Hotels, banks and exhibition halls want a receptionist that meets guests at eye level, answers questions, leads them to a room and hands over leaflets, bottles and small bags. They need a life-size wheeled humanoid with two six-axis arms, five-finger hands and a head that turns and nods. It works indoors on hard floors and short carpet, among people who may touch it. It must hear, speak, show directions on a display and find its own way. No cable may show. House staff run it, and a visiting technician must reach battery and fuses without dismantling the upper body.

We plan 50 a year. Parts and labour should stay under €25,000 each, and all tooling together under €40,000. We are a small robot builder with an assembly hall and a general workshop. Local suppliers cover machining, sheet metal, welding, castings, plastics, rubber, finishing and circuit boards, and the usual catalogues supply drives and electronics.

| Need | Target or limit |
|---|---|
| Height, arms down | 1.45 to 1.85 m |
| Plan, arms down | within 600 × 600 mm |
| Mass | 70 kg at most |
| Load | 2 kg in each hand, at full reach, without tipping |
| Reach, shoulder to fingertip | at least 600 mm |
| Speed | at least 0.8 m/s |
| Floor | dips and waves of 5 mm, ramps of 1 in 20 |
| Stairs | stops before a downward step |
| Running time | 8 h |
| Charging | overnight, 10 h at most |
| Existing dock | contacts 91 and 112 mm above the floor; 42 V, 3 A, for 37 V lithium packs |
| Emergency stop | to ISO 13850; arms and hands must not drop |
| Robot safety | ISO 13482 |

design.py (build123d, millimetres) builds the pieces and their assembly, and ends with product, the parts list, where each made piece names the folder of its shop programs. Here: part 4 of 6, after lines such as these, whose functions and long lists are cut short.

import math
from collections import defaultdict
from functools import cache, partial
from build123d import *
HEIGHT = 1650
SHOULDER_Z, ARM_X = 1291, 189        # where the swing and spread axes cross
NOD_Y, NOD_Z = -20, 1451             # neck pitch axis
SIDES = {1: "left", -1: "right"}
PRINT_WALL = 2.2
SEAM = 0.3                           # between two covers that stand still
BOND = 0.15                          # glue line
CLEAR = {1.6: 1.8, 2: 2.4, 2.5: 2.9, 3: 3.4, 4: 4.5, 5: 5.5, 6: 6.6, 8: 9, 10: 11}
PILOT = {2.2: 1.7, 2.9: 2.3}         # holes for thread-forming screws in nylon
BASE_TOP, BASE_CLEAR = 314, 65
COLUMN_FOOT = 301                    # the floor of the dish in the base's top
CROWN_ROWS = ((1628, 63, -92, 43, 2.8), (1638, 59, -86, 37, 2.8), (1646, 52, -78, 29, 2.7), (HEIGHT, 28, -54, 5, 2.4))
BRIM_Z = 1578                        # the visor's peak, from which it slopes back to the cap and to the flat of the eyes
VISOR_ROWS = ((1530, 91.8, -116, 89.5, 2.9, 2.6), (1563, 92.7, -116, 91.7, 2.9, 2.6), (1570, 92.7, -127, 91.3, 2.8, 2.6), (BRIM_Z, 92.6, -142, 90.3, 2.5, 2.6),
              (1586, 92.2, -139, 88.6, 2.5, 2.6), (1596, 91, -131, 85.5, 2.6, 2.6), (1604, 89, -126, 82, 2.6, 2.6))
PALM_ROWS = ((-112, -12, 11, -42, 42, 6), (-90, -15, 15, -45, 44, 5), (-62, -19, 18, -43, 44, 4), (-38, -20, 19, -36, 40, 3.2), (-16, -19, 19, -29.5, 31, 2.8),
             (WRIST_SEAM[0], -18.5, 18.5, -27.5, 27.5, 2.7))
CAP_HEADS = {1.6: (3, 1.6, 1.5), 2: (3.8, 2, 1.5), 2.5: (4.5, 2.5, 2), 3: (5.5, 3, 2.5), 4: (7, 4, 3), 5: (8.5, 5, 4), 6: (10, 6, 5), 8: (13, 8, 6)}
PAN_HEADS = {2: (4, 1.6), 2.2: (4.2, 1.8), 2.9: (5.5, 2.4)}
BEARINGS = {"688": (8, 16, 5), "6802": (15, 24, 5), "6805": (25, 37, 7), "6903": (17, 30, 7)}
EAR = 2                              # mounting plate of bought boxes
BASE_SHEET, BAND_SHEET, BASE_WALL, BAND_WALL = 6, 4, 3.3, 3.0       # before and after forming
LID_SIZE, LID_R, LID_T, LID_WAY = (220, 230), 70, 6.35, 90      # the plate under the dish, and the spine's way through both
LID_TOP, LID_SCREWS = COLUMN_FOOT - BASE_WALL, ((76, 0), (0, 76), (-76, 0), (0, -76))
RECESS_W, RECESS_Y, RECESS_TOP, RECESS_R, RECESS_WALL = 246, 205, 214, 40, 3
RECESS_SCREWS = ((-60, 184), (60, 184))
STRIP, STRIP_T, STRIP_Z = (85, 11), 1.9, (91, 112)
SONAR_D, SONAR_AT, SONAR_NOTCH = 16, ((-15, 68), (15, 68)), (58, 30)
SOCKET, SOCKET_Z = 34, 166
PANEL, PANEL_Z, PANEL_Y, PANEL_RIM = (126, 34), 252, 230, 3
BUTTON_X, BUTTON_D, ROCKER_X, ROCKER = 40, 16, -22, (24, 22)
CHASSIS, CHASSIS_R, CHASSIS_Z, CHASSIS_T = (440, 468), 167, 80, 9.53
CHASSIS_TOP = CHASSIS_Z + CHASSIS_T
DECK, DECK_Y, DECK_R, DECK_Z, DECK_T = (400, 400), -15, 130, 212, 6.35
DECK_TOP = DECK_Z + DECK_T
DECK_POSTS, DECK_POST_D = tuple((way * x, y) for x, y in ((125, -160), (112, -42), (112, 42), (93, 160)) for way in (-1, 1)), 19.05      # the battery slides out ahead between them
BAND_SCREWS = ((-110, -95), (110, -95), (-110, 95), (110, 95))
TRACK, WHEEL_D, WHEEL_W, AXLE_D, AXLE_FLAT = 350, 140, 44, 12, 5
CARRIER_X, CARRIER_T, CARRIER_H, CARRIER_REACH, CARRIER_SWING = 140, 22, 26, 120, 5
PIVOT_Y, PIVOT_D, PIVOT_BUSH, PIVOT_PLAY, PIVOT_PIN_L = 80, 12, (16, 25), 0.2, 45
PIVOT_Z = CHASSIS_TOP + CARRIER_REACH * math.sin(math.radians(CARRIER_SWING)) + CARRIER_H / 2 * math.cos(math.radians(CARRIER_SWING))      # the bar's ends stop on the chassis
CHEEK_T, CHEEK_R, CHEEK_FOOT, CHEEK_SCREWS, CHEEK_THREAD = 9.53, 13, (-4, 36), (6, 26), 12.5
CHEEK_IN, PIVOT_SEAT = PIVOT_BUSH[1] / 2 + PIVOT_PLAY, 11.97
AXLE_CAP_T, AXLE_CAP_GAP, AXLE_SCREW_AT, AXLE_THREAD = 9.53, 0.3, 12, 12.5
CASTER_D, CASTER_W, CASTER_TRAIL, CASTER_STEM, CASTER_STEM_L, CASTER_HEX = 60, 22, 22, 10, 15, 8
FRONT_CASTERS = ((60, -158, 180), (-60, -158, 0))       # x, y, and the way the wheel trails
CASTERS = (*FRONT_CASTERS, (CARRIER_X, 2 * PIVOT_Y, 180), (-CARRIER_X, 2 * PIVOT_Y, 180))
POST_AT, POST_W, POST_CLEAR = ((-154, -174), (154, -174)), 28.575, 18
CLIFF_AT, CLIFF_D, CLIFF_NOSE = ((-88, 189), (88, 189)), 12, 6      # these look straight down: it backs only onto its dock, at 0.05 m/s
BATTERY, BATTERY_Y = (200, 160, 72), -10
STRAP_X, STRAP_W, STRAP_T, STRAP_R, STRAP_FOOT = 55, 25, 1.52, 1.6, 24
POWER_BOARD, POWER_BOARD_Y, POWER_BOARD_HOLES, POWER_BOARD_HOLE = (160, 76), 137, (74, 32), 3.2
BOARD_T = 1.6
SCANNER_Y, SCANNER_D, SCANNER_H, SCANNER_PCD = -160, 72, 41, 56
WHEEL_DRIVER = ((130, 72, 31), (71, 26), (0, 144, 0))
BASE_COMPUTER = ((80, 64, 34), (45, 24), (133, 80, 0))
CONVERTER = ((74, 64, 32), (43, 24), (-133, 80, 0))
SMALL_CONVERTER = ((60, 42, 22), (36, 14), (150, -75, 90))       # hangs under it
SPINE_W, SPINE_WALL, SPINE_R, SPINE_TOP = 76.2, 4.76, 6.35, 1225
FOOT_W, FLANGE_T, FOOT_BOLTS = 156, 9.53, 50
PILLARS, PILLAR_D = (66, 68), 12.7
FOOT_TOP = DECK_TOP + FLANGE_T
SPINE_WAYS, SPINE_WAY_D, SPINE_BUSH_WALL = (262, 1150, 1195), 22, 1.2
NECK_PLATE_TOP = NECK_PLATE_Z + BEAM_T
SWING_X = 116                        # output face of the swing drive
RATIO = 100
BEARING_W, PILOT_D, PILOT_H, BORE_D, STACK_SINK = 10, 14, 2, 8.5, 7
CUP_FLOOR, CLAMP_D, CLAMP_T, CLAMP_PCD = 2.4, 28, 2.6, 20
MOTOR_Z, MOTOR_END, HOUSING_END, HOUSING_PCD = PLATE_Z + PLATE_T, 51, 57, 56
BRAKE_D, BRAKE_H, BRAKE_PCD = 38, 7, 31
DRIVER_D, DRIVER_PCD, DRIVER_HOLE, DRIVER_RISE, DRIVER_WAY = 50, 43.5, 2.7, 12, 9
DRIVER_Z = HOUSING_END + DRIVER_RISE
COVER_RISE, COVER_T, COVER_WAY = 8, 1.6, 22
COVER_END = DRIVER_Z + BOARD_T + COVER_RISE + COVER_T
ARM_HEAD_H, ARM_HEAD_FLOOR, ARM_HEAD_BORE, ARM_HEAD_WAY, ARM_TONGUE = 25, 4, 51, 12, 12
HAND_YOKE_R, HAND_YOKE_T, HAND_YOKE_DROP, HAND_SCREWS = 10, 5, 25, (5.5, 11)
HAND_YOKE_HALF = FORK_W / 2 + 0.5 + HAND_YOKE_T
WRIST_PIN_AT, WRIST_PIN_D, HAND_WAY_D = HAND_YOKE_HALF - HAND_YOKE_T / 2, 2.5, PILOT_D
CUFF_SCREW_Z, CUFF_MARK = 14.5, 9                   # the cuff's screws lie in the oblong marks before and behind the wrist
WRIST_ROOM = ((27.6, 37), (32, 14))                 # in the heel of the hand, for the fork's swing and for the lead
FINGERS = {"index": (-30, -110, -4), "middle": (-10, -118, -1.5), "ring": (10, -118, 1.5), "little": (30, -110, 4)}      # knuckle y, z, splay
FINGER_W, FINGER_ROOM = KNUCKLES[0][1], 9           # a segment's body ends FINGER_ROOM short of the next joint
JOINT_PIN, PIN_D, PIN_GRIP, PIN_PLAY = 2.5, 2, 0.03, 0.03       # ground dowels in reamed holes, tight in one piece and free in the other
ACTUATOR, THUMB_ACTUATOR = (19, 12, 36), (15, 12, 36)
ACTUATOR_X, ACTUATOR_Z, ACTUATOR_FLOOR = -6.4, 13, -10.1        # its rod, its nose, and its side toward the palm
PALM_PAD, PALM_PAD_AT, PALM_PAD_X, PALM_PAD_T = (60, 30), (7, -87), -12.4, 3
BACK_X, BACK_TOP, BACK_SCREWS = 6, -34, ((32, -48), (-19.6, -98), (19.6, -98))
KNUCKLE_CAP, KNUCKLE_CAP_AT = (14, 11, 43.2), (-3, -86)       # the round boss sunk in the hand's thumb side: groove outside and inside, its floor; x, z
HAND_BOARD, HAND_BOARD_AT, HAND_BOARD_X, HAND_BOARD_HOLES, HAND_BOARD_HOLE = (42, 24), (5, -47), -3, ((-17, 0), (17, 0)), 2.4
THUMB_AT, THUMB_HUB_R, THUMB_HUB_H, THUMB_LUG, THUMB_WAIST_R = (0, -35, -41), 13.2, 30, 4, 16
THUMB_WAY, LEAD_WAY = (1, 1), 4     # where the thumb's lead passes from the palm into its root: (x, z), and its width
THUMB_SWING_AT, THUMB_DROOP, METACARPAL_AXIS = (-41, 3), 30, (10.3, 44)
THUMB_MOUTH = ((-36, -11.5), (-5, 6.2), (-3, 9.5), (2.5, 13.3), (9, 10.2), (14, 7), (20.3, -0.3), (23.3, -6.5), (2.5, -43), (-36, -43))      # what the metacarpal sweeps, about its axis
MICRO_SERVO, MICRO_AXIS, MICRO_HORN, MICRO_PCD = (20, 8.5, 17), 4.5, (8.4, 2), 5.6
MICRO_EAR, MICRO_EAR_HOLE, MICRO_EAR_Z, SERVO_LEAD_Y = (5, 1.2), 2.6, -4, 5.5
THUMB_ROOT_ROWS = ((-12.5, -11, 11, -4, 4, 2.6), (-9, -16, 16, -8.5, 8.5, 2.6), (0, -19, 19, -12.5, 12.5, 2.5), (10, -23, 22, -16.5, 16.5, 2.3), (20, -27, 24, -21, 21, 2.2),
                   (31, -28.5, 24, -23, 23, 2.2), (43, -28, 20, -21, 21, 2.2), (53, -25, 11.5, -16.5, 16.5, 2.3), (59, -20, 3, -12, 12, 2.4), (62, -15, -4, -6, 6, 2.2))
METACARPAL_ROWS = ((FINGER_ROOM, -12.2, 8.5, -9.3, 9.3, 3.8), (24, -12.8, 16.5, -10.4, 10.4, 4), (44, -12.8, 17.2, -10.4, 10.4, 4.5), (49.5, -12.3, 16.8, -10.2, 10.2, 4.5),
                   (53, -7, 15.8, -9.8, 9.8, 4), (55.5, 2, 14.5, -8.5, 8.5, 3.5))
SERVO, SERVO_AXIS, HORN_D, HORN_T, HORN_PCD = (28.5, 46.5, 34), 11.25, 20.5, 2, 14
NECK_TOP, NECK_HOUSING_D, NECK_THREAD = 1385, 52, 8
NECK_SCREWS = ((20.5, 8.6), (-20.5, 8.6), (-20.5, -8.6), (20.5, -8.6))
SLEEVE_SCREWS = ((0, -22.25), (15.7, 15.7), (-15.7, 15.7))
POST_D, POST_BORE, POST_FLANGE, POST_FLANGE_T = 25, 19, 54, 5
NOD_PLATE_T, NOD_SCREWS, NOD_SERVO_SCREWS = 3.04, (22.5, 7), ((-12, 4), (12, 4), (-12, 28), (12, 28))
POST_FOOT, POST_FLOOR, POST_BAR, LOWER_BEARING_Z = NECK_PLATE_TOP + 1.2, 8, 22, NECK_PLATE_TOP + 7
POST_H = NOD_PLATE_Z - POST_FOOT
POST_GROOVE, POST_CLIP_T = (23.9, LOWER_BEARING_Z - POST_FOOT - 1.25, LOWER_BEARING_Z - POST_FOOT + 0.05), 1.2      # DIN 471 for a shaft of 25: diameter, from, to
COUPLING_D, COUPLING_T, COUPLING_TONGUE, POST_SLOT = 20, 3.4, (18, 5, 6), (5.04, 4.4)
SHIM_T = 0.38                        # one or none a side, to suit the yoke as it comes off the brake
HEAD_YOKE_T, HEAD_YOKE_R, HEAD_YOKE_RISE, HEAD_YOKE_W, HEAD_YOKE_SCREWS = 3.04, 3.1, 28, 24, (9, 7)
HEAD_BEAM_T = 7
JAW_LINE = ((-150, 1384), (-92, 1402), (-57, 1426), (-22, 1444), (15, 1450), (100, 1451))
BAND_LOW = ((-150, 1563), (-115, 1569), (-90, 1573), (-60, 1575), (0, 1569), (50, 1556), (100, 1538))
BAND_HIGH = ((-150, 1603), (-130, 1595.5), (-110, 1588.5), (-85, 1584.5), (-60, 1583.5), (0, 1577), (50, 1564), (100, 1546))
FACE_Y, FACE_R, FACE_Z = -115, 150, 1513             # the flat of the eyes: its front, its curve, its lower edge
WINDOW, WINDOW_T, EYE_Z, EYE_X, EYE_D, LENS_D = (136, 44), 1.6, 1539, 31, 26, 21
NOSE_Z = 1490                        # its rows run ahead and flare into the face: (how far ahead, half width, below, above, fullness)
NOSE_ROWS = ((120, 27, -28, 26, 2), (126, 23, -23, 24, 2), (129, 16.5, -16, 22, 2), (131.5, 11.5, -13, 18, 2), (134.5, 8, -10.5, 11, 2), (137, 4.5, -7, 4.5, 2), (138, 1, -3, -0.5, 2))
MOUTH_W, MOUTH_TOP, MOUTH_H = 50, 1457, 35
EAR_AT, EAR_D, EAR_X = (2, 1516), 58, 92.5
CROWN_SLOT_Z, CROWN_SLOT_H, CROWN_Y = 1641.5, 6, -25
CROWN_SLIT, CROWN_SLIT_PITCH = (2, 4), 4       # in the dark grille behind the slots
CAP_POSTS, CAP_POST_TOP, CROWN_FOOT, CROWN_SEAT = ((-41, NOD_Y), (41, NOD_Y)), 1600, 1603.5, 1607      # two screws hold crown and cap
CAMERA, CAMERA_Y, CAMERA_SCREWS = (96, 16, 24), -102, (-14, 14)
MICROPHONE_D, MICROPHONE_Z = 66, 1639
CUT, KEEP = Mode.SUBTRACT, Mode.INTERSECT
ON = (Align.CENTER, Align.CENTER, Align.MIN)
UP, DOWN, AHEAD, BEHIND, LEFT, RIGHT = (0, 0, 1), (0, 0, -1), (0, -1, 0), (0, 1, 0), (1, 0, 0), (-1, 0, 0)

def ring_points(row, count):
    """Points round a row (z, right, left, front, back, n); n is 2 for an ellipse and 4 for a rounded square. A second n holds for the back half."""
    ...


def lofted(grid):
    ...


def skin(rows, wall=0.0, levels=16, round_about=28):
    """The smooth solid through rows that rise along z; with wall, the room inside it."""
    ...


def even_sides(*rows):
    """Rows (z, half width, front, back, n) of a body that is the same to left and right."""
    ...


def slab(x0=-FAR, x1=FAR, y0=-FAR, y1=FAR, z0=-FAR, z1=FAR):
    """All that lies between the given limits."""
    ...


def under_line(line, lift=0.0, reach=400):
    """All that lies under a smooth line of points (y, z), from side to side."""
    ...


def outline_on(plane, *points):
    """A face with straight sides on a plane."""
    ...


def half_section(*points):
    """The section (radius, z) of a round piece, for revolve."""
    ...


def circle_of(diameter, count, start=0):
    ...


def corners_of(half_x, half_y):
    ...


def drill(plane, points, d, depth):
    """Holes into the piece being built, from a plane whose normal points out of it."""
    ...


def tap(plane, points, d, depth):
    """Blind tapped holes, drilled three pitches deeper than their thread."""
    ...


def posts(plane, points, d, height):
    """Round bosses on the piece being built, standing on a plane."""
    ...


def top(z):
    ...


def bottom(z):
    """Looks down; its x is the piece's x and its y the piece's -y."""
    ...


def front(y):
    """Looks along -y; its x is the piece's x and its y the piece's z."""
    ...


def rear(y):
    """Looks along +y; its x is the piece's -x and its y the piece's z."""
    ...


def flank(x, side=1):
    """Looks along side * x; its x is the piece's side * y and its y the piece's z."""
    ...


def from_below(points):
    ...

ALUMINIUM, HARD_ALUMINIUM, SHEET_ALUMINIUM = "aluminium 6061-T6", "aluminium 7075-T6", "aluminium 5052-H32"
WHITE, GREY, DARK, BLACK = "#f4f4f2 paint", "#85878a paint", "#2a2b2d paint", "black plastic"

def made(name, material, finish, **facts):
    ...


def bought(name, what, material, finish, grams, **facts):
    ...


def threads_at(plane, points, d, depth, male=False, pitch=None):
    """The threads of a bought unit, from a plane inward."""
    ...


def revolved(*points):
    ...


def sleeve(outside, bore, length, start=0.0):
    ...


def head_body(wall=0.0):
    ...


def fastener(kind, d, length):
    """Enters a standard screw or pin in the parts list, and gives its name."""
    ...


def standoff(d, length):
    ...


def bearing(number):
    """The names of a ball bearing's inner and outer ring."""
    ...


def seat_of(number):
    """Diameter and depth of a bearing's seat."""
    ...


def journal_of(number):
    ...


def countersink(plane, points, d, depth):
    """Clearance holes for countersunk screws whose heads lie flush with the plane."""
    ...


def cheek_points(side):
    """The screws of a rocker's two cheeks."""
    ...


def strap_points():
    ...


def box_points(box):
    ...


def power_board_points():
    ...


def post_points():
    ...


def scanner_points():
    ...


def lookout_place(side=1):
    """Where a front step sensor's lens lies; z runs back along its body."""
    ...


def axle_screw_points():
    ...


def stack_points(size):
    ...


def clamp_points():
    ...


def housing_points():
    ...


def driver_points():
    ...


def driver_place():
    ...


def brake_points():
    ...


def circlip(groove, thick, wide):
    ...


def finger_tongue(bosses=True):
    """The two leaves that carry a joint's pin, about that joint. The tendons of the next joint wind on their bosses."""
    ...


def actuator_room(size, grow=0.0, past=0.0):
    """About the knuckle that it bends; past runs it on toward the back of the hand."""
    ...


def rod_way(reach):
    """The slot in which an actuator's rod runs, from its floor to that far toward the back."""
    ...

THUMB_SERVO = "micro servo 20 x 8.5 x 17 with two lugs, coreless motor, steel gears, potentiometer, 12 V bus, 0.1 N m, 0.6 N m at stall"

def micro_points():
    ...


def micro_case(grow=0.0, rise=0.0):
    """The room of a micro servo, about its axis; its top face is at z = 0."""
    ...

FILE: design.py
def micro_ears(grow=0.0, rise=0.0):
    long, wide, _ = MICRO_SERVO
    reach = MICRO_EAR[0] + grow
    return slab(MICRO_AXIS - long - reach, MICRO_AXIS + reach, -wide / 2 - grow, wide / 2 + grow, MICRO_EAR_Z - MICRO_EAR[1], MICRO_EAR_Z + rise)


def ear_points():
    return [(MICRO_AXIS + MICRO_EAR_HOLE, 0), (MICRO_AXIS - MICRO_SERVO[0] - MICRO_EAR_HOLE, 0)]


def servo_pocket(place):
    """In the piece being built: the room of a micro servo, and the holes for the screws of its lugs."""
    add([place * micro_case(0.1, 20), place * micro_ears(0.1, 20)], mode=CUT)
    drill(Plane(place).offset(MICRO_EAR_Z), ear_points(), PILOT[2.2], 7.5)


@bought("Thumb servo", THUMB_SERVO, "aluminium", "blackened steel", 8)
def make_thumb_servo():
    with BuildPart() as case:
        add([micro_case(), micro_ears()])
        drill(top(MICRO_EAR_Z), ear_points(), CLEAR[2], MICRO_EAR[1])
        drill(top(0), [(0, 0)], 4.06, 5)
        drill(top(-3), [(0, 0)], 7, 2)
    return case.part


@bought("Thumb servo horn", THUMB_SERVO, "steel", "steel", 1.5, threads=threads_at(top(MICRO_HORN[1]), micro_points(), 1.6, MICRO_HORN[1] - 0.05))
def make_thumb_servo_horn():
    r, high = MICRO_HORN[0] / 2, MICRO_HORN[1]
    with BuildPart() as horn:
        revolve(half_section((0, -4.95), (3.4, -4.95), (3.4, -3.05), (2, -3.05), (2, 0.05), (r, 0.05), (r, high), (0, high)), Axis.Z)
        drill(top(high), micro_points(), 1.6, high - 0.05)
    return horn.part


def rotate_servo_place():
    """In the thumb's root; its horn bears under the palm's upper lug."""
    return Pos(0, 0, THUMB_HUB_H / 2 + SEAM - MICRO_HORN[1])


def swing_servo_place():
    """In the metacarpal, with its horn toward -y."""
    return Location(Plane((METACARPAL_AXIS[0], -MICRO_SERVO[2] / 2 - 0.2, METACARPAL_AXIS[1]), (0, 0, 1), (0, -1, 0)))


def metacarpal_place(swing):
    """The thumb's knuckle in its root, when swung down by that angle."""
    return Pos(THUMB_SWING_AT[0], 0, THUMB_SWING_AT[1]) * Rot(0, 90 - THUMB_DROOP - swing, 0) * Rot(0, 0, 180) * Pos(-METACARPAL_AXIS[0], 0, -METACARPAL_AXIS[1])


def swing_horn_plane(swing):
    """The outer face of the root's cheek over the swing servo's horn."""
    return Plane(metacarpal_place(swing) * swing_servo_place()).offset(MICRO_HORN[1] + 2.2)

def thumb_ball(wall=0.0):
    return Location(Plane((0, 0, 0), (0, 0, 1), (-1, 0, 0))) * skin(THUMB_ROOT_ROWS, wall, 18, 20)


def thumb_waist(grow):
    """About the thumb's pivot: flat between the palm's lugs, and flaring beyond them."""
    r, half = THUMB_WAIST_R - grow, THUMB_HUB_H / 2 + grow
    return revolved((0, -half), (r, -half), (r + 20, -half - 20), (80, -half - 20), (80, half + 20), (r + 20, half + 20), (r, half), (0, half))


@made("Thumb root", "PA12", "#1c1c1c paint")
def make_thumb_root():
    """The ball of the thumb. It turns across the palm, and the metacarpal swings in its mouth."""
    half, (x, z) = MICRO_SERVO[2] / 2 + 0.2 + MICRO_HORN[1], THUMB_SWING_AT
    with BuildPart() as root:
        add(thumb_ball())
        add(thumb_waist(0), mode=KEEP)
        extrude(outline_on(front(half), *[(x + u, z + v) for u, v in THUMB_MOUTH]), 2 * half, dir=AHEAD, mode=CUT)
        servo_pocket(rotate_servo_place())
        drill(bottom(-THUMB_HUB_H / 2), [(0, 0)], PIN_D + PIN_PLAY, THUMB_HUB_H / 2)
        horn = swing_horn_plane(0)
        drill(horn, micro_points(), CLEAR[1.6], 3)
        drill(horn.offset(15), micro_points(), CAP_HEADS[1.6][0] + 2 * SEAM, 15)
        drill(front(-30), [THUMB_SWING_AT], PIN_D - PIN_GRIP, 30 - half)
        drill(front(-20), [THUMB_WAY], LEAD_WAY, 40)
        add(slab(-28, -15, -0.5 - SERVO_LEAD_Y, -2.3, 2.5, 6.5), mode=CUT)       # for the leads to the metacarpal
    return root.part


def actuator_stop():
    """Where a cross pin shuts the thumb's actuator in its pocket: (x, z)."""
    return ACTUATOR_FLOOR + THUMB_ACTUATOR[0] / 2, ACTUATOR_Z + THUMB_ACTUATOR[2] + PIN_D / 2


@made("Thumb metacarpal", "PA12", "#1c1c1c paint")
def make_thumb_metacarpal():
    x, z = METACARPAL_AXIS
    with BuildPart() as bone:
        add(skin(METACARPAL_ROWS, 0, 14))
        add(finger_tongue())
        with Locations((actuator_stop()[0], 0, ACTUATOR_Z)):
            Box(THUMB_ACTUATOR[0] + 0.2, THUMB_ACTUATOR[1] + 0.2, 50, align=ON, mode=CUT)
        add(rod_way(0), mode=CUT)
        servo_pocket(swing_servo_place())
        add(slab(0, x + LEAD_WAY / 2, SERVO_LEAD_Y - 1.5, SERVO_LEAD_Y + 1.5, z + MICRO_AXIS), mode=CUT)       # for the servo's lead
        drill(rear(12), [(-x, z)], PIN_D + PIN_PLAY, 4)
        drill(front(-12), [actuator_stop()], PIN_D - PIN_GRIP, 24)
    return bone.part


def knuckle_place(finger):
    y, z, splay = FINGERS[finger]
    return Pos(0, y, z) * Rot(splay, 0, 0)


def thumb_room():
    """The socket that the thumb's ball sweeps out of the palm."""
    r = THUMB_HUB_R + 0.8
    with BuildPart() as room:
        with BuildSketch(top(-40)):
            Circle(r)
            Polygon((-40, 0), (-40, -30), (r + 12, -30), (r + 0.5, 0), align=None)
        extrude(amount=80)
        add(thumb_ball(-0.8))
        add(thumb_waist(SEAM), mode=KEEP)
    return Pos(THUMB_AT) * room.part


def palm_body(wall=0.0):
    return skin(PALM_ROWS, wall, 10, 36)


def palm_outside():
    with BuildPart() as palm:
        add(palm_body())
        with BuildSketch(flank(-30)):
            with Locations((0, -40)):
                Rectangle(120, 80)
                Circle(71.5)
            with Locations((0, -80)):
                Rectangle(120, 40)
        extrude(amount=60, mode=KEEP)
        for finger in FINGERS:
            add(knuckle_place(finger) * slab(y0=-FINGER_W / 2 - 1, y1=FINGER_W / 2 + 1, z0=-20, z1=FINGER_ROOM), mode=CUT)
    return palm.part


def hand_board_points():
    return [(HAND_BOARD_AT[0] + y, HAND_BOARD_AT[1] + z) for y, z in HAND_BOARD_HOLES]


def palm_pad_plan(grow):
    with BuildSketch() as plan:
        RectangleRounded(PALM_PAD[0] + 2 * grow, PALM_PAD[1] + 2 * grow, 11 + grow)
    return plan.sketch


@made("Left palm", "PA12", WHITE)
def make_left_palm():
    """Its heel rises round the yoke, and swings in under the cuff's rim."""
    x, y, z = THUMB_AT
    lug = THUMB_HUB_H / 2 + SEAM
    with BuildPart() as palm:
        add(palm_outside())
        add(slab(x0=BACK_X, y0=-21, z1=BACK_TOP) + slab(x0=BACK_X, z1=z - lug - THUMB_LUG - 1), mode=CUT)
        for way in (1, -1):
            with BuildSketch(Plane((x, y + 4, z + way * (lug + THUMB_LUG / 2)))):
                SlotCenterToCenter(8, 11.8, rotation=90)
            extrude(amount=THUMB_LUG / 2, both=True)
        add(thumb_room(), mode=CUT)
        with Locations((0, 0, -HAND_YOKE_DROP)):
            Box(2 * HAND_YOKE_R + SEAM, 2 * HAND_YOKE_HALF + SEAM, HAND_YOKE_DROP, align=ON, mode=CUT)
        with BuildSketch(top(HAND_YOKE_T - HAND_YOKE_DROP)):
            for size in WRIST_ROOM:
                RectangleRounded(*size, 1)
        extrude(amount=HAND_YOKE_DROP, mode=CUT)
        drill(front(-40), [(0, 0)], CUFF_MARK, 80)      # the wrist shaft goes in here
        drill(top(-HAND_YOKE_DROP), corners_of(*HAND_SCREWS), PILOT[2.9], 9)
        drill(top(-HAND_YOKE_DROP), [(0, 0)], HAND_WAY_D, 12)
        with Locations((HAND_BOARD_X - 6, HAND_BOARD_AT[0], HAND_BOARD_AT[1] - 4)):
            Box(30, HAND_BOARD[0] + 2, HAND_BOARD[1] + 10, align=(Align.MIN, Align.CENTER, Align.CENTER), mode=CUT)
        posts(flank(HAND_BOARD_X - 6), hand_board_points(), 5, 6)
        drill(flank(HAND_BOARD_X), hand_board_points(), PILOT[2.2], 7)
        for finger in FINGERS:
            add(knuckle_place(finger) * finger_tongue())
            add([knuckle_place(finger) * room for room in (actuator_room(ACTUATOR, 0.1, 20), rod_way(20))], mode=CUT)
        add(slab(0, BACK_X, -27, 27, -76, -59), mode=CUT)       # for the actuators' leads
        drill(front(y), [(THUMB_WAY[0], z + THUMB_WAY[1])], 2 * LEAD_WAY, 20)
        drill(flank(BACK_X), BACK_SCREWS, PILOT[2.2], 8)
        add(Location(front(-KNUCKLE_CAP[2])) * Pos(KNUCKLE_CAP_AT) * sleeve(*KNUCKLE_CAP[:2], 5), mode=CUT)
        extrude(flank(PALM_PAD_X, -1) * Pos(-PALM_PAD_AT[0], PALM_PAD_AT[1]) * palm_pad_plan(SEAM), 10, mode=CUT)
        drill(top(z + lug + 2.2), [(x + u, y + v) for u, v in micro_points()], CLEAR[1.6], 3)
        drill(top(0), [(x, y)], 9.4, -z - lug - 2.2)
        drill(top(z + lug + 2.2), [(x, y)], PIN_D - PIN_GRIP, 2 * lug + 2.2 + THUMB_LUG + 1)       # reamed in line, through both lugs
        add(slab(x - 2, 20, y - 2, y + 4, z - lug - THUMB_LUG - 14, z - lug - THUMB_LUG - 0.5), mode=CUT)       # way in for the thumb's pin
    return palm.part


@made("Right palm", "PA12", WHITE)
def make_right_palm():
    return mirror(make_left_palm(), Plane.XZ)


@made("Left hand back", "PA12", WHITE)
def make_left_hand_back():
    """Its four pads keep the finger actuators in their pockets."""
    x, y, z = THUMB_AT
    split = z - THUMB_HUB_H / 2 - SEAM - THUMB_LUG - 1 - SEAM
    with BuildPart() as back:
        add(palm_outside())
        add(slab(x0=BACK_X, y0=-21 + SEAM, z1=BACK_TOP - SEAM) + slab(x0=BACK_X, z1=split), mode=KEEP)
        with BuildPart(mode=CUT):
            add(palm_body(1.8))
            add(slab(y0=-19, z0=-92, z1=BACK_TOP - 2.5), mode=KEEP)
            drill(flank(30), BACK_SCREWS, 7, 30)
        with BuildPart():
            add([knuckle_place(finger) * slab(BACK_X, 30, -4, 4, ACTUATOR_Z + 2, ACTUATOR_Z + 22) for finger in FINGERS])
            add(palm_body(1), mode=KEEP)
        add([knuckle_place(finger) * actuator_room(ACTUATOR, SEAM) for finger in FINGERS], mode=CUT)
        drill(flank(30), BACK_SCREWS, CLEAR[2], 30)
        drill(flank(30), BACK_SCREWS, 4.6, 30 - BACK_X - 3)
    return back.part


@made("Right hand back", "PA12", WHITE)
def make_right_hand_back():
    return mirror(make_left_hand_back(), Plane.XZ)


@made("Palm pad", "rubber CR", "#1c1c1c rubber")
def make_palm_pad():
    with BuildPart() as pad:
        extrude(palm_pad_plan(0), PALM_PAD_T)
    return pad.part


@made("Hand board", "FR4", "green")
def make_hand_board():
    with BuildPart() as board:
        with BuildSketch():
            RectangleRounded(*HAND_BOARD, 2)
        extrude(amount=BOARD_T)
        drill(top(BOARD_T), HAND_BOARD_HOLES, HAND_BOARD_HOLE, BOARD_T)
    return board.part


# ================================================================ Neck
NECK_SERVO = "bus servo 28.5 x 46.5 x 34, spur gears 212:1, ball bearings, absolute magnetic encoder, 12 V, 4 N m stall"


def servo_face_points():
    return [(x, y) for x in (-11, 11) for y in (-18, -31)]


def servo_side_points():
    """On the side that lies down when the servo nods the head: (along the case, along the axis)."""
    return [(-y, x - SERVO[2] / 2) for x, y in NOD_SERVO_SCREWS]


def nod_servo_points():
    return from_below([(x, NOD_Y + y) for x, y in NOD_SERVO_SCREWS])


def head_screw_points():
    return [(x, NOD_Y + y) for x, y in corners_of(*HEAD_YOKE_SCREWS)]


def horn_points():
    return circle_of(HORN_PCD, 4, 45)


@bought("Neck servo", NECK_SERVO, "plastic", BLACK, 70,
        threads=threads_at(top(0), servo_face_points(), 2.5, 5) + threads_at(flank(SERVO[0] / 2), servo_side_points(), 2.5, 4.5))
def make_neck_servo():
    """Its axis is z and its case runs toward -y."""
    wide, long, high = SERVO
    with BuildPart() as case:
        with BuildSketch():
            with Locations((0, SERVO_AXIS - long / 2)):
                RectangleRounded(wide, long, 2)
        extrude(amount=-high)
        drill(top(0), [(0, 0)], 8.06, high)
        drill(top(0), servo_face_points(), 2.5, 5)
        drill(flank(wide / 2), servo_side_points(), 2.5, 4.5)
    return case.part


@bought("Neck servo horns", NECK_SERVO, "aluminium", "aluminium", 14,
        threads=threads_at(top(HORN_T), horn_points(), 2, HORN_T - 0.05) + threads_at(bottom(-SERVO[2] - HORN_T), horn_points(), 2, HORN_T - 0.05))
def make_neck_servo_horns():
    r, low = HORN_D / 2, -SERVO[2]
    with BuildPart() as horns:
        revolve(half_section((0, HORN_T), (0, low - HORN_T), (r, low - HORN_T), (r, low - 0.05), (4, low - 0.05), (4, 0.05), (r, 0.05), (r, HORN_T)), Axis.Z)
        drill(top(HORN_T), horn_points(), 2, 2 * HORN_T - low)
    return horns.part


@made("Neck housing", ALUMINIUM, "aluminium")
def make_neck_housing():
    outside, width = seat_of("6805")
    high, seat, r, shoulder = NECK_TOP - NECK_PLATE_TOP, outside / 2, NECK_HOUSING_D / 2, LOWER_BEARING_Z + width - NECK_PLATE_TOP
    with BuildPart() as housing:
        revolve(half_section((seat + 0.4, 0), (r, 0), (r, high), (seat + 0.4, high), (seat, high - 0.4), (seat, high - width), (seat - 1.5, high - width), (seat - 1.5, shoulder),
                             (seat, shoulder), (seat, 0.4)), Axis.Z)
        tap(bottom(0), NECK_SCREWS, 3, NECK_THREAD)
        tap(top(high), SLEEVE_SCREWS, 3, NECK_THREAD)
    return housing.part


def post_blank():
    high, shoulder, r = POST_H, NECK_TOP - POST_FOOT, journal_of("6805") / 2
    return revolved((0, 0), (r - 0.5, 0), (r, 0.5), (r, shoulder), (POST_D / 2 + 1.5, shoulder), (POST_D / 2 + 1.5, high - POST_FLANGE_T), (POST_FLANGE / 2, high - POST_FLANGE_T),
                    (POST_FLANGE / 2, high), (POST_BORE / 2, high), (POST_BORE / 2, POST_FLOOR), (0, POST_FLOOR))


@made("Neck post", ALUMINIUM, "black anodised aluminium")
def make_neck_post():
    """z = 0 is its foot. Shoulder and clip hold it in its bearings; the servo only turns it, by the slot. Its flange is a bar that the sleeve passes over."""
    (groove, start, end), (wide, deep), cut = POST_GROOVE, POST_SLOT, POST_H - POST_FLANGE_T - 0.5
    with BuildPart() as post:
        add(post_blank())
        add(sleeve(POST_FLANGE, groove, end - start, start), mode=CUT)
        add([slab(y0=-wide / 2, y1=wide / 2, z1=deep), slab(y0=POST_BAR / 2, z0=cut), slab(y1=-POST_BAR / 2, z0=cut)], mode=CUT)
        drill(top(POST_H), corners_of(*NOD_SCREWS), 3, POST_FLANGE_T)
    return post.part


@bought("Post clip", "retaining ring (circlip) DIN 471, 25 x 1.2", "spring steel", "blackened steel", 1.9, flexible=True)
def make_post_clip():
    return circlip(POST_GROOVE[0], POST_CLIP_T, 2.5)


@made("Yaw coupling", HARD_ALUMINIUM, "aluminium")
def make_yaw_coupling():
    """Screwed to the yaw servo's horn; its tongue floats in the post's slot."""
    with BuildPart() as coupling:
        Cylinder(COUPLING_D / 2, COUPLING_T, align=ON)
        with BuildSketch(top(COUPLING_T)):
            SlotOverall(*COUPLING_TONGUE[:2])
        extrude(amount=COUPLING_TONGUE[2])
        drill(top(COUPLING_T), horn_points(), CLEAR[2], COUPLING_T)
    return coupling.part


@made("Horn shim", "stainless steel 304", "steel")
def make_horn_shim():
    with BuildPart() as shim:
        Cylinder(HORN_D / 2, SHIM_T, align=ON)
        drill(top(SHIM_T), horn_points(), CLEAR[2], SHIM_T)
    return shim.part


@made("Nod plate", SHEET_ALUMINIUM, "black anodised aluminium")
def make_nod_plate():
    with BuildPart() as plate:
        with BuildSketch():
            RectangleRounded(POST_FLANGE + 2, 26, 5)
            with Locations((0, NOD_Y + 17)):
                RectangleRounded(SERVO[2], 34, 4)
        extrude(amount=NOD_PLATE_T)
        drill(top(NOD_PLATE_T), corners_of(*NOD_SCREWS), CLEAR[3], NOD_PLATE_T)
        countersink(bottom(0), nod_servo_points(), 2.5, NOD_PLATE_T)
    return plate.part


@made("Head yoke", "steel DC01", "blackened steel")
def make_head_yoke():
    """A bent U on the two horns of the nod servo, about its axis."""
    inner = SERVO[2] / 2 + HORN_T + SHIM_T
    with BuildPart() as yoke:
        with BuildSketch(front(HEAD_YOKE_W / 2)) as section:
            with Locations((0, HEAD_YOKE_RISE)):
                Rectangle(2 * (inner + HEAD_YOKE_T), HEAD_YOKE_RISE + HEAD_YOKE_W / 2, align=(Align.CENTER, Align.MAX))
            fillet(section.vertices().group_by(Axis.Y)[-1], HEAD_YOKE_R + HEAD_YOKE_T)
            with Locations((0, HEAD_YOKE_RISE - HEAD_YOKE_T)):
                RectangleRounded(2 * inner, 80, HEAD_YOKE_R, align=(Align.CENTER, Align.MAX), mode=CUT)
        extrude(amount=HEAD_YOKE_W)
        with BuildSketch(flank(-30)):
            Circle(HEAD_YOKE_W / 2)
            Rectangle(HEAD_YOKE_W, HEAD_YOKE_RISE + 1, align=(Align.CENTER, Align.MIN))
        extrude(amount=60, mode=KEEP)
        drill(flank(30), horn_points(), CLEAR[2], 60)
        drill(top(HEAD_YOKE_RISE), corners_of(*HEAD_YOKE_SCREWS), 3, HEAD_YOKE_T)
    return yoke.part


# ================================================================ Head
def face_drum(inward=0.0):
    """The upright cylinder whose front is the flat of the eyes."""
    return Solid.make_cylinder(FACE_R - inward, 300, Plane((0, FACE_Y + FACE_R, 1400), (0, 1, 0), (0, 0, 1)))


def eye_recess(inward=0.0):
    return slab(-120, 120, -200, -50, FACE_Z - inward, 1690) - face_drum(inward)


def mouth_plan(grow):
    with BuildSketch(front(-95)) as plan:
        with Locations((0, MOUTH_TOP)):
            Ellipse(MOUTH_W / 2 + grow, MOUTH_H + grow)
            with Locations((0, grow)):
                Rectangle(80, 60, align=(Align.CENTER, Align.MIN), mode=CUT)
    return plan.sketch


def nose():
    return Location(front(0).shift_origin((0, 0, NOSE_Z))) * lofted([ring_points(row, 16) for row in even_sides(*NOSE_ROWS)])


def eye_points():
    return [(-EYE_X, EYE_Z), (EYE_X, EYE_Z)]


def camera_points():
    return [(x, CAMERA_Y + CAMERA[1] / 2) for x in CAMERA_SCREWS]


@made("Head shell", "PA12", WHITE)
def make_head_shell():
    """Face and skull, with a beam for the neck, a shelf for the cameras and two posts for the cap."""
    beam, shelf = NOD_Z + HEAD_YOKE_RISE, EYE_Z - CAMERA[2] / 2
    with BuildPart() as head:
        add(head_body())
        add(nose())
        for side in (1, -1):
            with Locations(flank(side * (EAR_X - 12), side) * Pos(side * EAR_AT[0], EAR_AT[1])):
                Cone(EAR_D / 2 + 16, EAR_D / 2 + 2, 12, align=ON)
        add(eye_recess(), mode=CUT)
        with BuildPart(mode=CUT):
            add(head_body(PRINT_WALL))
            add(eye_recess(PRINT_WALL), mode=CUT)
            add([slab(y0=NOD_Y - HEAD_YOKE_W / 2, y1=NOD_Y + HEAD_YOKE_W / 2, z0=beam, z1=beam + HEAD_BEAM_T), slab(-30, 30, y1=CAMERA_Y + CAMERA[1], z0=shelf - 10, z1=shelf)], mode=CUT)
            add([slab(x0=EAR_X - 4.5), slab(x1=4.5 - EAR_X)], mode=CUT)
        add(under_line(JAW_LINE), mode=CUT)
        add(under_line(BAND_LOW, -BOND), mode=KEEP)
        posts(top(beam + 4), CAP_POSTS, 9, CAP_POST_TOP - beam - 4)
        drill(top(CAP_POST_TOP), CAP_POSTS, PILOT[2.9], 10)
        drill(top(beam + HEAD_BEAM_T), head_screw_points(), CLEAR[3], HEAD_BEAM_T)
        drill(top(shelf), camera_points(), PILOT[2.9], 9)
        drill(front(-130), eye_points(), EYE_D + 1, 26)
        extrude(mouth_plan(0), 60, mode=CUT)
        for side in (1, -1):
            drill(flank(side * EAR_X, side), [(side * EAR_AT[0], EAR_AT[1])], EAR_D + 1, 1.5)
    return head.part


@made("Visor band", "PA12", "#8b8d90 paint")
def make_visor_band():
    """The thin grey band, which swells ahead into a lens-shaped brim; it has a lip into the shell below and the cap above."""
    with BuildPart() as band:
        add(skin(even_sides(*VISOR_ROWS), 0, 24))
        add(under_line(BAND_HIGH, 4), mode=KEEP)
        add(under_line(BAND_LOW, -4), mode=CUT)
        add((head_body(PRINT_WALL + 2) & slab(7 - EAR_X, EAR_X - 7)) - (eye_recess(PRINT_WALL + 2) & slab(z1=BRIM_Z)), mode=CUT)
        add(slab(z0=1500) - under_line(BAND_HIGH) - head_body(PRINT_WALL + BOND), mode=CUT)
        add(under_line(BAND_LOW) - (head_body(PRINT_WALL + BOND) - eye_recess(PRINT_WALL + BOND) - slab(x0=EAR_X - 5) - slab(x1=5 - EAR_X)), mode=CUT)
    return band.part


@made("Head cap", "PA12", WHITE)
def make_head_cap():
    with BuildPart() as cap:
        add(head_body())
        with BuildPart(mode=CUT):
            add(head_body(PRINT_WALL))
            with Locations([(*p, CAP_POST_TOP) for p in CAP_POSTS]):
                Cylinder(7, HEIGHT - CAP_POST_TOP, align=ON, mode=CUT)
        add(under_line(BAND_HIGH, BOND), mode=CUT)
        drill(top(HEIGHT), CAP_POSTS, CLEAR[3], HEIGHT - CAP_POST_TOP)
        drill(top(HEIGHT), CAP_POSTS, 9 + 2 * SEAM, HEIGHT - CROWN_FOOT)
        drill(top(HEIGHT), [(0, CROWN_Y)], 14, 20)
    return cap.part


def crown_body(wall=0.0):
    return skin(even_sides(*CROWN_ROWS), wall, 14)


def crown_slots():
    """Each side's plane, with the middle and length of its slots."""
    return (front(CROWN_Y - 35), [(0, 84)]), (rear(CROWN_Y + 35), [(-28, 28), (28, 28)]), (flank(35), [(CROWN_Y, 72)]), (flank(-35, -1), [(-CROWN_Y, 72)])


@made("Crown", "PA12", WHITE)
def make_crown():
    with BuildPart() as crown:
        add(crown_body())
        add(crown_body(PRINT_WALL - 0.4), mode=CUT)
        add(head_body(-BOND), mode=CUT)
        for plane, slots in crown_slots():
            with BuildSketch(plane):
                for at, length in slots:
                    with Locations((at, CROWN_SLOT_Z)):
                        SlotOverall(length, CROWN_SLOT_H)
            extrude(amount=50, mode=CUT)
        with BuildPart():
            posts(top(CROWN_FOOT), CAP_POSTS, 9, HEIGHT - CROWN_FOOT)
            add(crown_body(1) + slab(z1=CROWN_SLOT_Z), mode=KEEP)
        drill(top(HEIGHT), CAP_POSTS, CLEAR[3], HEIGHT - CROWN_FOOT)
        drill(top(HEIGHT), CAP_POSTS, PAN_HEADS[2.9][0] + 2 * SEAM, HEIGHT - CROWN_SEAT)
    return crown.part


@made("Crown grille", "PA12", "#141414 plastic")
def make_crown_grille():
    """Lines the crown's slots; its slits let sound in to the microphones from all sides."""
    with BuildPart() as grille:
        add(crown_body(PRINT_WALL - 0.4 + BOND))
        add(crown_body(PRINT_WALL + 0.8), mode=CUT)
        add(head_body(-0.8), mode=CUT)
        drill(top(HEIGHT), [(0, CROWN_Y)], MICROPHONE_D + 6, 12)
        drill(top(HEIGHT), CAP_POSTS, 13, 6)
        for plane, slots in crown_slots():
            with BuildSketch(plane):
                for at, length in slots:
                    with Locations((at, CROWN_SLOT_Z + 1)), GridLocations(CROWN_SLIT_PITCH, 0, length // CROWN_SLIT_PITCH - 2, 1):
                        Rectangle(*CROWN_SLIT)
            extrude(amount=50, mode=CUT)
    return grille.part


@bought("Microphone array", "six-microphone ring array, USB, 5 V", "FR4", BLACK, 22)
def make_microphone_array():
    with BuildPart() as array:
        Cylinder(MICROPHONE_D / 2, BOARD_T, align=ON)
        posts(top(BOARD_T), circle_of(MICROPHONE_D - 10, 6), 5, 2)
    return array.part


@made("Eye window", "resin", "#101416 plastic")
def make_eye_window():
    wide, high = WINDOW
    with BuildPart() as window:
        with BuildSketch(front(-90)) as outline:
            with Locations((0, EYE_Z)):
                Ellipse(110, high / 2)
                Rectangle(wide, high + 2, mode=KEEP)
            fillet([v for v in outline.vertices() if abs(v.Y - EYE_Z) > 5], 5)
        extrude(amount=40)
        add(face_drum(-WINDOW_T - BOND), mode=KEEP)
        add(face_drum(-BOND), mode=CUT)
        drill(front(-130), eye_points(), EYE_D + BOND, 40)
    return window.part


@bought("Eye ring", "LED light ring 26 x 22, 5 V 0.3 W", "plastic", "#2aa79b plastic", 2)
def make_eye_ring():
    return sleeve(EYE_D, LENS_D + 1, 7)


@bought("Stereo camera", "stereo camera pair on one bar, 62 mm base, USB 3, 5 V 2 W", "aluminium", "#101416 plastic", 70)
def make_stereo_camera():
    """z = 0 is its underside, y = 0 the front of its bar."""
    with BuildPart() as camera:
        Box(*CAMERA, align=(Align.CENTER, Align.MIN, Align.MIN))
        add(slab(-20, 20, 3, z0=4), mode=CUT)
        posts(front(0), [(x, CAMERA[2] / 2) for x, _ in eye_points()], LENS_D, 12)
        drill(front(-12), [(x, CAMERA[2] / 2) for x, _ in eye_points()], 10, 1)
        drill(top(4), [(x, CAMERA[1] / 2) for x in CAMERA_SCREWS], CLEAR[3], 4)
    return camera.part


@made("Mouth", "PA12", "#141a1a paint")
def make_mouth():
    with BuildPart() as mouth:
        extrude(mouth_plan(-BOND), 60)
        add(head_body(0.8), mode=KEEP)
        add(head_body(3.2), mode=CUT)
    return mouth.part


@made("Ear disc", "PA12", "#e6ecec paint")
def make_ear_disc():
    with BuildPart() as ear:
        Cylinder(EAR_D / 2, 4, align=ON)
        fillet(ear.edges().group_by(Axis.Z)[-1], 2.4)
    return ear.part


# ================================================================ Putting it together
places, bodies = defaultdict(list), defaultdict(list, trunk=[])
joins, joints, loops, couples, drives, stops, tools, cables, wheels = ([] for _ in range(9))


class Bench:
    """A stage of assembly: its steps, the frame that its places are given in, and the body that its pieces belong to."""

    def __init__(self, frame, body, steps=None):
        self.frame, self.body, self.steps = Location(frame), body, [] if steps is None else steps

    def at(self, place=Pos(), body=None):
        """The same stage, in another frame or on another body."""
        return Bench(self.frame * Location(place), body or self.body, self.steps)

    def aside(self, place=Pos(), body=None):
        """A new stage, for a group that is built first and then fitted as one."""
        return Bench(self.frame * Location(place), body or self.body)

    def point(self, at=(0, 0, 0)):
        return [round(v, 4) for v in (self.frame * Pos(at)).position]

    def way(self, way):
        return [round(v, 6) for v in (self.frame * Pos(way)).position - self.frame.position]

    def copy(self, piece, place=Pos(), body=None):
        places[piece].append(self.frame * Location(place))
        name = f"{piece}-{len(places[piece])}"
        bodies[body or self.body].append(name)
        return name

    def step(self, names, way=UP, travel=60, path=None):
        move = {"path": [self.way(leg) for leg in path]} if path else {"from": self.way(way), "travel": travel}
        self.steps.append({"put": names, **(move if self.steps else {})})
        return names

    def put(self, piece, place=Pos(), way=UP, travel=60, body=None, glue=None, press=None, path=None):
        name, = self.step([self.copy(piece, place, body)], way, travel, path)
        for other, kind in ((glue, "glue"), (press, "press")):
            joins.extend([name, host, kind] for host in ([other] if isinstance(other, str) else other or []))
        return name

    def put_all(self, piece, plane, points, travel=60, **hold):
        """Copies on a plane, each from the side that the plane looks to."""
        names = self.step([self.copy(piece, Location(plane) * Pos(p)) for p in points], tuple(Plane(Location(plane)).z_dir), travel)
        joins.extend([name, host, kind] for kind, host in hold.items() for name in names)
        return names

    def screws(self, d, length, plane, points, kind="Screw", travel=None):
        return self.put_all(fastener(kind, d, length), plane, points, travel or length + 2)

    def unit(self, parts, place=Pos(), way=UP, travel=60):
        """The parts (piece, body) of one bought unit, which go in together."""
        return self.step([self.copy(piece, place, body) for piece, body in parts], way, travel)

    def ball_bearing(self, number, place, inner, outer, way=UP, travel=20):
        return self.unit(zip(bearing(number), (inner, outer)), place, way, travel)

    def fit(self, name, group, way=UP, travel=100, path=None):
        first = not self.steps
        self.steps.append({"group": name, "steps": group.steps})
        self.step(["@" + name], way, travel, path)
        if first:
            self.steps[-1] = {"put": ["@" + name]}

    def joint(self, name, on, moves, axis=UP, limits=None, at=(0, 0, 0), now=0, kind="hinge", **words):
        span = {"range": [round(end - now, 3) for end in limits]} if limits else {}
        joints.append({"name": name, "type": kind, "on": on, "moves": moves, "at": self.point(at), "axis": self.way(axis), **span, **words})
        return name


def hold(kind, *pairs):
    joins.extend([a, b, kind] for a, b in pairs)


def drive(joint, by, rated, peak, speed, brake=False):
    drives.append({"joint": joint, "by": list(by), "rated": rated, "peak": peak, "speed": speed, "brake": brake})


# ---- Base
def build_wheel(base, side):
    name = f"{SIDES[side]} wheel"
    rocker, pivot = f"{name} carrier", Pos(PIVOT_Y, PIVOT_Z - WHEEL_D / 2)
    group = base.aside(Pos(side * CARRIER_X, 0, WHEEL_D / 2) * Location(flank(0)), rocker)
    carrier = group.put("Wheel carrier")
    group.put("Pivot bush", pivot, travel=30, press=carrier)
    stator, wheel = group.unit([("Hub motor stator", rocker), ("Hub motor wheel", name)], Plane((0, 0, side * (TRACK / 2 - CARRIER_X)), AHEAD, (0, 0, side)), AHEAD, 30)
    cap, = group.put_all("Axle cap", front(-AXLE_FLAT), [(0, 0)], 20)
    group.screws(5, 20, front(-AXLE_FLAT - AXLE_CAP_T), axle_screw_points())
    hold("clamp", (cap, stator), (carrier, stator))
    mount = group.at(pivot, "trunk")
    pin = mount.put(fastener("Pin", PIVOT_D, PIVOT_PIN_L), Pos(0, 0, -PIVOT_PIN_L / 2), (0, 0, -side))
    for z, way in ((CHEEK_IN, UP), (-CHEEK_IN - CHEEK_T, DOWN)):
        hold("press", (pin, mount.put("Rocker cheek", Pos(0, 0, z), way, 20)))
    base.fit(name, group, UP, 150)
    base.screws(5, 20, bottom(CHASSIS_Z), from_below(cheek_points(side)))
    # Wheel and caster each rise and fall 7 against the chassis
    swing = base.joint(f"{name} rocker", "trunk", rocker, LEFT, (-CARRIER_SWING, CARRIER_SWING), (side * CARRIER_X, PIVOT_Y, PIVOT_Z), holds_by="load")
    stops.extend({"joint": swing, "at": end, "between": [carrier, "Chassis plate-1"]} for end in (-CARRIER_SWING, CARRIER_SWING))
    base.joint(name, rocker, name, LEFT, at=(side * TRACK / 2, 0, WHEEL_D / 2))
    drive(name, (stator, wheel), 5, 12, 820, True)
    wheels.append([name, wheel])


def line_ways(bench, heights):
    for wall in (front(-SPINE_W / 2), rear(SPINE_W / 2)):
        bench.put_all("Spine bush", wall, [(0, z) for z in heights], 10, press="Spine-1")


def build_caster(base, k, x, y, turn):
    host = "trunk" if (x, y, turn) in FRONT_CASTERS else f"{SIDES[x / CARRIER_X]} wheel carrier"
    caster, name = base.at(Pos(x, y, CHASSIS_Z) * Rot(0, 0, turn), host), f"caster {k}"
    hub = (CASTER_TRAIL, 0, CASTER_D / 2 - CHASSIS_Z)
    parts = [caster.copy("Caster stem"), caster.copy("Caster fork", body=f"{name} fork"), caster.copy("Caster wheel", Pos(hub) * Rot(90, 0, 0), f"{name} wheel")]
    caster.step(parts, DOWN, 40)
    caster.joint(f"{name} swivel", host, f"{name} fork", at=(0, 0, -CASTER_HEX - 5))
    caster.joint(f"{name} wheel", f"{name} fork", f"{name} wheel", BEHIND, at=hub)


def small_converter_place():
    x, y, turn = SMALL_CONVERTER[2]
    return Pos(x, y, DECK_Z) * Rot(0, 0, turn) * Rot(180, 0, 0)


def box_on_deck(bench, piece, box):
    x, y, turn = box[2]
    bench.put(piece, Pos(x, y, DECK_TOP) * Rot(0, 0, turn))
    bench.screws(4, 8, top(DECK_TOP + EAR), box_points(box))

def build_base(robot):
    base = robot.aside()
    base.put("Chassis plate", Pos(0, 0, CHASSIS_Z))
    base.step([base.copy("Front post", Pos(*p, CHASSIS_Z)) for p in POST_AT], DOWN)
    base.screws(6, 20, top(CHASSIS_TOP), post_points())
    for side in SIDES:
        build_wheel(base, side)
    base.put_all("Deck post", top(CHASSIS_TOP), DECK_POSTS)
    base.screws(6, 25, bottom(CHASSIS_Z), from_below(DECK_POSTS))
    for k, caster in enumerate(CASTERS, 1):
        build_caster(base, k, *caster)
    base.put_all(standoff(4, CHASSIS_Z - BASE_CLEAR - BAND_WALL), bottom(CHASSIS_Z), from_below(BAND_SCREWS), 20)
    base.put("Lower band", way=DOWN, travel=180)
    base.screws(4, 10, bottom(BASE_CLEAR), from_below(BAND_SCREWS), "Button screw")
    base.put_all("Step sensor", top(CHASSIS_Z), CLIFF_AT)

    dock, face = base.aside(), rear(RECESS_Y)
    recess = dock.put("Charging recess")
    dock.put_all("Charging strip", face.offset(-1), [(0, z) for z in STRIP_Z], glue=recess)
    dock.put_all("Charging socket", face, [(0, SOCKET_Z)], snap=recess)
    base.fit("charging recess", dock, UP, 180)
    base.screws(4, 12, top(CHASSIS_TOP + 5), RECESS_SCREWS)
    base.put_all("Docking sonar", face, SONAR_AT, glue=recess)

    base.put("Battery", Pos(0, BATTERY_Y, CHASSIS_TOP), travel=140)
    base.put_all("Battery strap", top(CHASSIS_TOP), [(-STRAP_X, BATTERY_Y), (STRAP_X, BATTERY_Y)], 140)
    base.screws(4, 10, top(CHASSIS_TOP + STRAP_T), strap_points())
    base.put_all(standoff(3, 8), top(CHASSIS_TOP), power_board_points())
    base.put("Power board", Pos(0, POWER_BOARD_Y, CHASSIS_TOP + 8), travel=130)
    base.screws(3, 6, top(CHASSIS_TOP + 8 + BOARD_T), power_board_points())

    spine = base.aside()                         # TIG fillet welds all round
    foot = spine.put("Spine foot", Pos(0, 0, DECK_TOP))
    tube = spine.put("Spine")
    hold("weld", (foot, tube), (spine.put("Spine head", Pos(0, 0, SPINE_TOP)), tube))
    line_ways(spine, SPINE_WAYS[:1])
    deck = base.aside()
    deck.put("Deck", Pos(0, 0, DECK_Z))
    deck.fit("spine", spine)
    deck.screws(8, 16, bottom(DECK_Z), corners_of(FOOT_BOLTS, FOOT_BOLTS))
    deck.put_all("Column pillar", top(FOOT_TOP), corners_of(*PILLARS))
    deck.screws(5, 25, bottom(DECK_Z), corners_of(*PILLARS))
    deck.put("Scanner", Pos(0, SCANNER_Y, DECK_TOP))
    deck.screws(3, 12, bottom(DECK_Z), from_below(scanner_points()))
    for piece, box in (("Wheel driver", WHEEL_DRIVER), ("Base computer", BASE_COMPUTER), ("Arm converter", CONVERTER)):
        box_on_deck(deck, piece, box)
    under = deck.at(small_converter_place())
    under.put("Computer converter")
    under.screws(4, 8, top(EAR), corners_of(*SMALL_CONVERTER[1]))
    base.fit("deck", deck)
    base.screws(6, 16, top(DECK_TOP), DECK_POSTS)

    hood, face = base.aside(), rear(PANEL_Y)
    shell = hood.put("Base shell")
    hood.put("Top plate", Pos(0, 0, LID_TOP - LID_T), DOWN, 240)
    hood.screws(4, 10, top(COLUMN_FOOT), LID_SCREWS, "Button screw")
    for side, word in SIDES.items():
        half = hood.aside()
        liner = half.put(f"{word.capitalize()} slot liner", glue=shell)
        half.put_all("Front step sensor", lookout_place(side).offset(CLIFF_NOSE), [(0, 0)], 30, glue=liner)
        hood.fit(f"{word} slot liner", half, DOWN, 240)
    panel = hood.put("Switch panel", way=BEHIND, glue=shell)
    hood.put_all("Start button", face, [(-BUTTON_X, PANEL_Z)])
    hood.put("Start button nut", face.offset(-PRINT_WALL) * Pos(-BUTTON_X, PANEL_Z), AHEAD, 25)
    hood.put_all("Main switch", face, [(-ROCKER_X, PANEL_Z)], snap=panel)
    base.fit("base shell", hood, UP, SPINE_TOP)
    base.screws(5, 20, top(COLUMN_FOOT), corners_of(*PILLARS))
    hold("rests", (base.put("Column cover", travel=SPINE_TOP - COLUMN_FOOT + 20), shell))
    robot.fit("base", base)


# ---- Joint module
def build_module(bench, name, plate, size, watts, fixed, output, head=None, turn=Pos(), covered=False):
    """Builds a braked strain-wave joint round its middle plate, with its output set by turn. Under a head or a cover, the loom runs through it."""
    turning, motor = f"{name} rotor", bench.aside(body=fixed)
    width = BEARINGS["6802"][2]
    middle = motor.put(plate)
    front_rings = motor.ball_bearing("6802", Pos(0, 0, MOTOR_Z - width), turning, fixed)
    spindle = motor.aside(body=turning)
    shaft = spindle.put("Rotor shaft")
    magnet = spindle.put(f"Rotor {watts} W", glue=shaft)
    motor.fit(f"{name} rotor", spindle)
    wave = motor.put(f"Wave generator {size}", way=DOWN, body=turning, glue=shaft)
    can = motor.aside()
    housing = can.put("Motor housing")
    rear_rings = can.ball_bearing("6802", Pos(0, 0, MOTOR_END), turning, fixed, DOWN, 30)
    winding = can.put(f"Stator {watts} W", way=DOWN, glue=housing)
    motor.fit(f"{name} stator", can)
    hold("press", (front_rings[0], shaft), (front_rings[1], middle), (rear_rings[0], shaft), (rear_rings[1], housing))
    if not head:
        motor.screws(3, 25, top(HOUSING_END), housing_points())
    motor.put("Brake hub", body=turning, glue=shaft)
    motor.put("Brake body")
    motor.screws(2.5, 12, top(HOUSING_END + BRAKE_H), brake_points(), "Sunk screw")
    motor.put("Rotor encoder ring", body=turning, glue=shaft)

    gear = bench.aside(turn, output)
    ring = bench.aside(body=fixed)
    gear.step([gear.copy(f"Output ring {size}"), ring.copy(f"Outer ring {size}")])
    cup = gear.put(f"Flexspline {size}")
    tube = gear.put("Cable tube")
    gear.screws(4, 10, top(BEARING_W + CUP_FLOOR + CLAMP_T), clamp_points())
    gear.put("Grease seal", press=tube)
    for piece in (f"Gear case {size}", f"Circular spline {size}"):
        gear.step([ring.copy(piece)], UP, 70)

    bench.fit(f"{name} motor", motor)
    bench.fit(f"{name} reducer", gear, DOWN)
    bench = bench.at(body=fixed)
    bench.screws(3, 30, bottom(STACK_SINK), stack_points(size))
    bench.put("Output encoder ring", body=output, glue=tube)
    bench.put_all(standoff(2.5, DRIVER_RISE), top(HOUSING_END), driver_points())
    board = bench.put("Driver board", driver_place())
    if head or covered:
        bench.put("Loom grip", driver_place(), travel=10, press=board)
    if covered:
        bench.put_all(standoff(2.5, COVER_RISE), top(DRIVER_Z + BOARD_T), driver_points())
        bench.put("Driver cover")
    bench.screws(2.5, 6, top(COVER_END if covered else DRIVER_Z + BOARD_T), driver_points())
    if head:
        bench.put(head)
        bench.screws(3, 50, top(HOUSING_END + ARM_HEAD_H), housing_points())
    bench.joint(turning, fixed, turning, at=(0, 0, MOTOR_Z))
    return (winding, magnet), {"follows": turning, "drive": name, "between": [wave, cup], "unit": True}


def geared(couple, bench):
    """Enters a strain-wave stage: the flexspline turns against the wave generator."""
    axis = next(j["axis"] for j in joints if j["name"] == couple["drive"])
    sense = round(Vector(axis).dot(Vector(bench.way(UP))))
    couples.append({**couple, "ratio": -sense * RATIO})


def swing_frame(side):
    return Rot(0, 0, 90 - 90 * side) * Pos(SWING_X, 0, SHOULDER_Z) * Location(flank(0, -1))
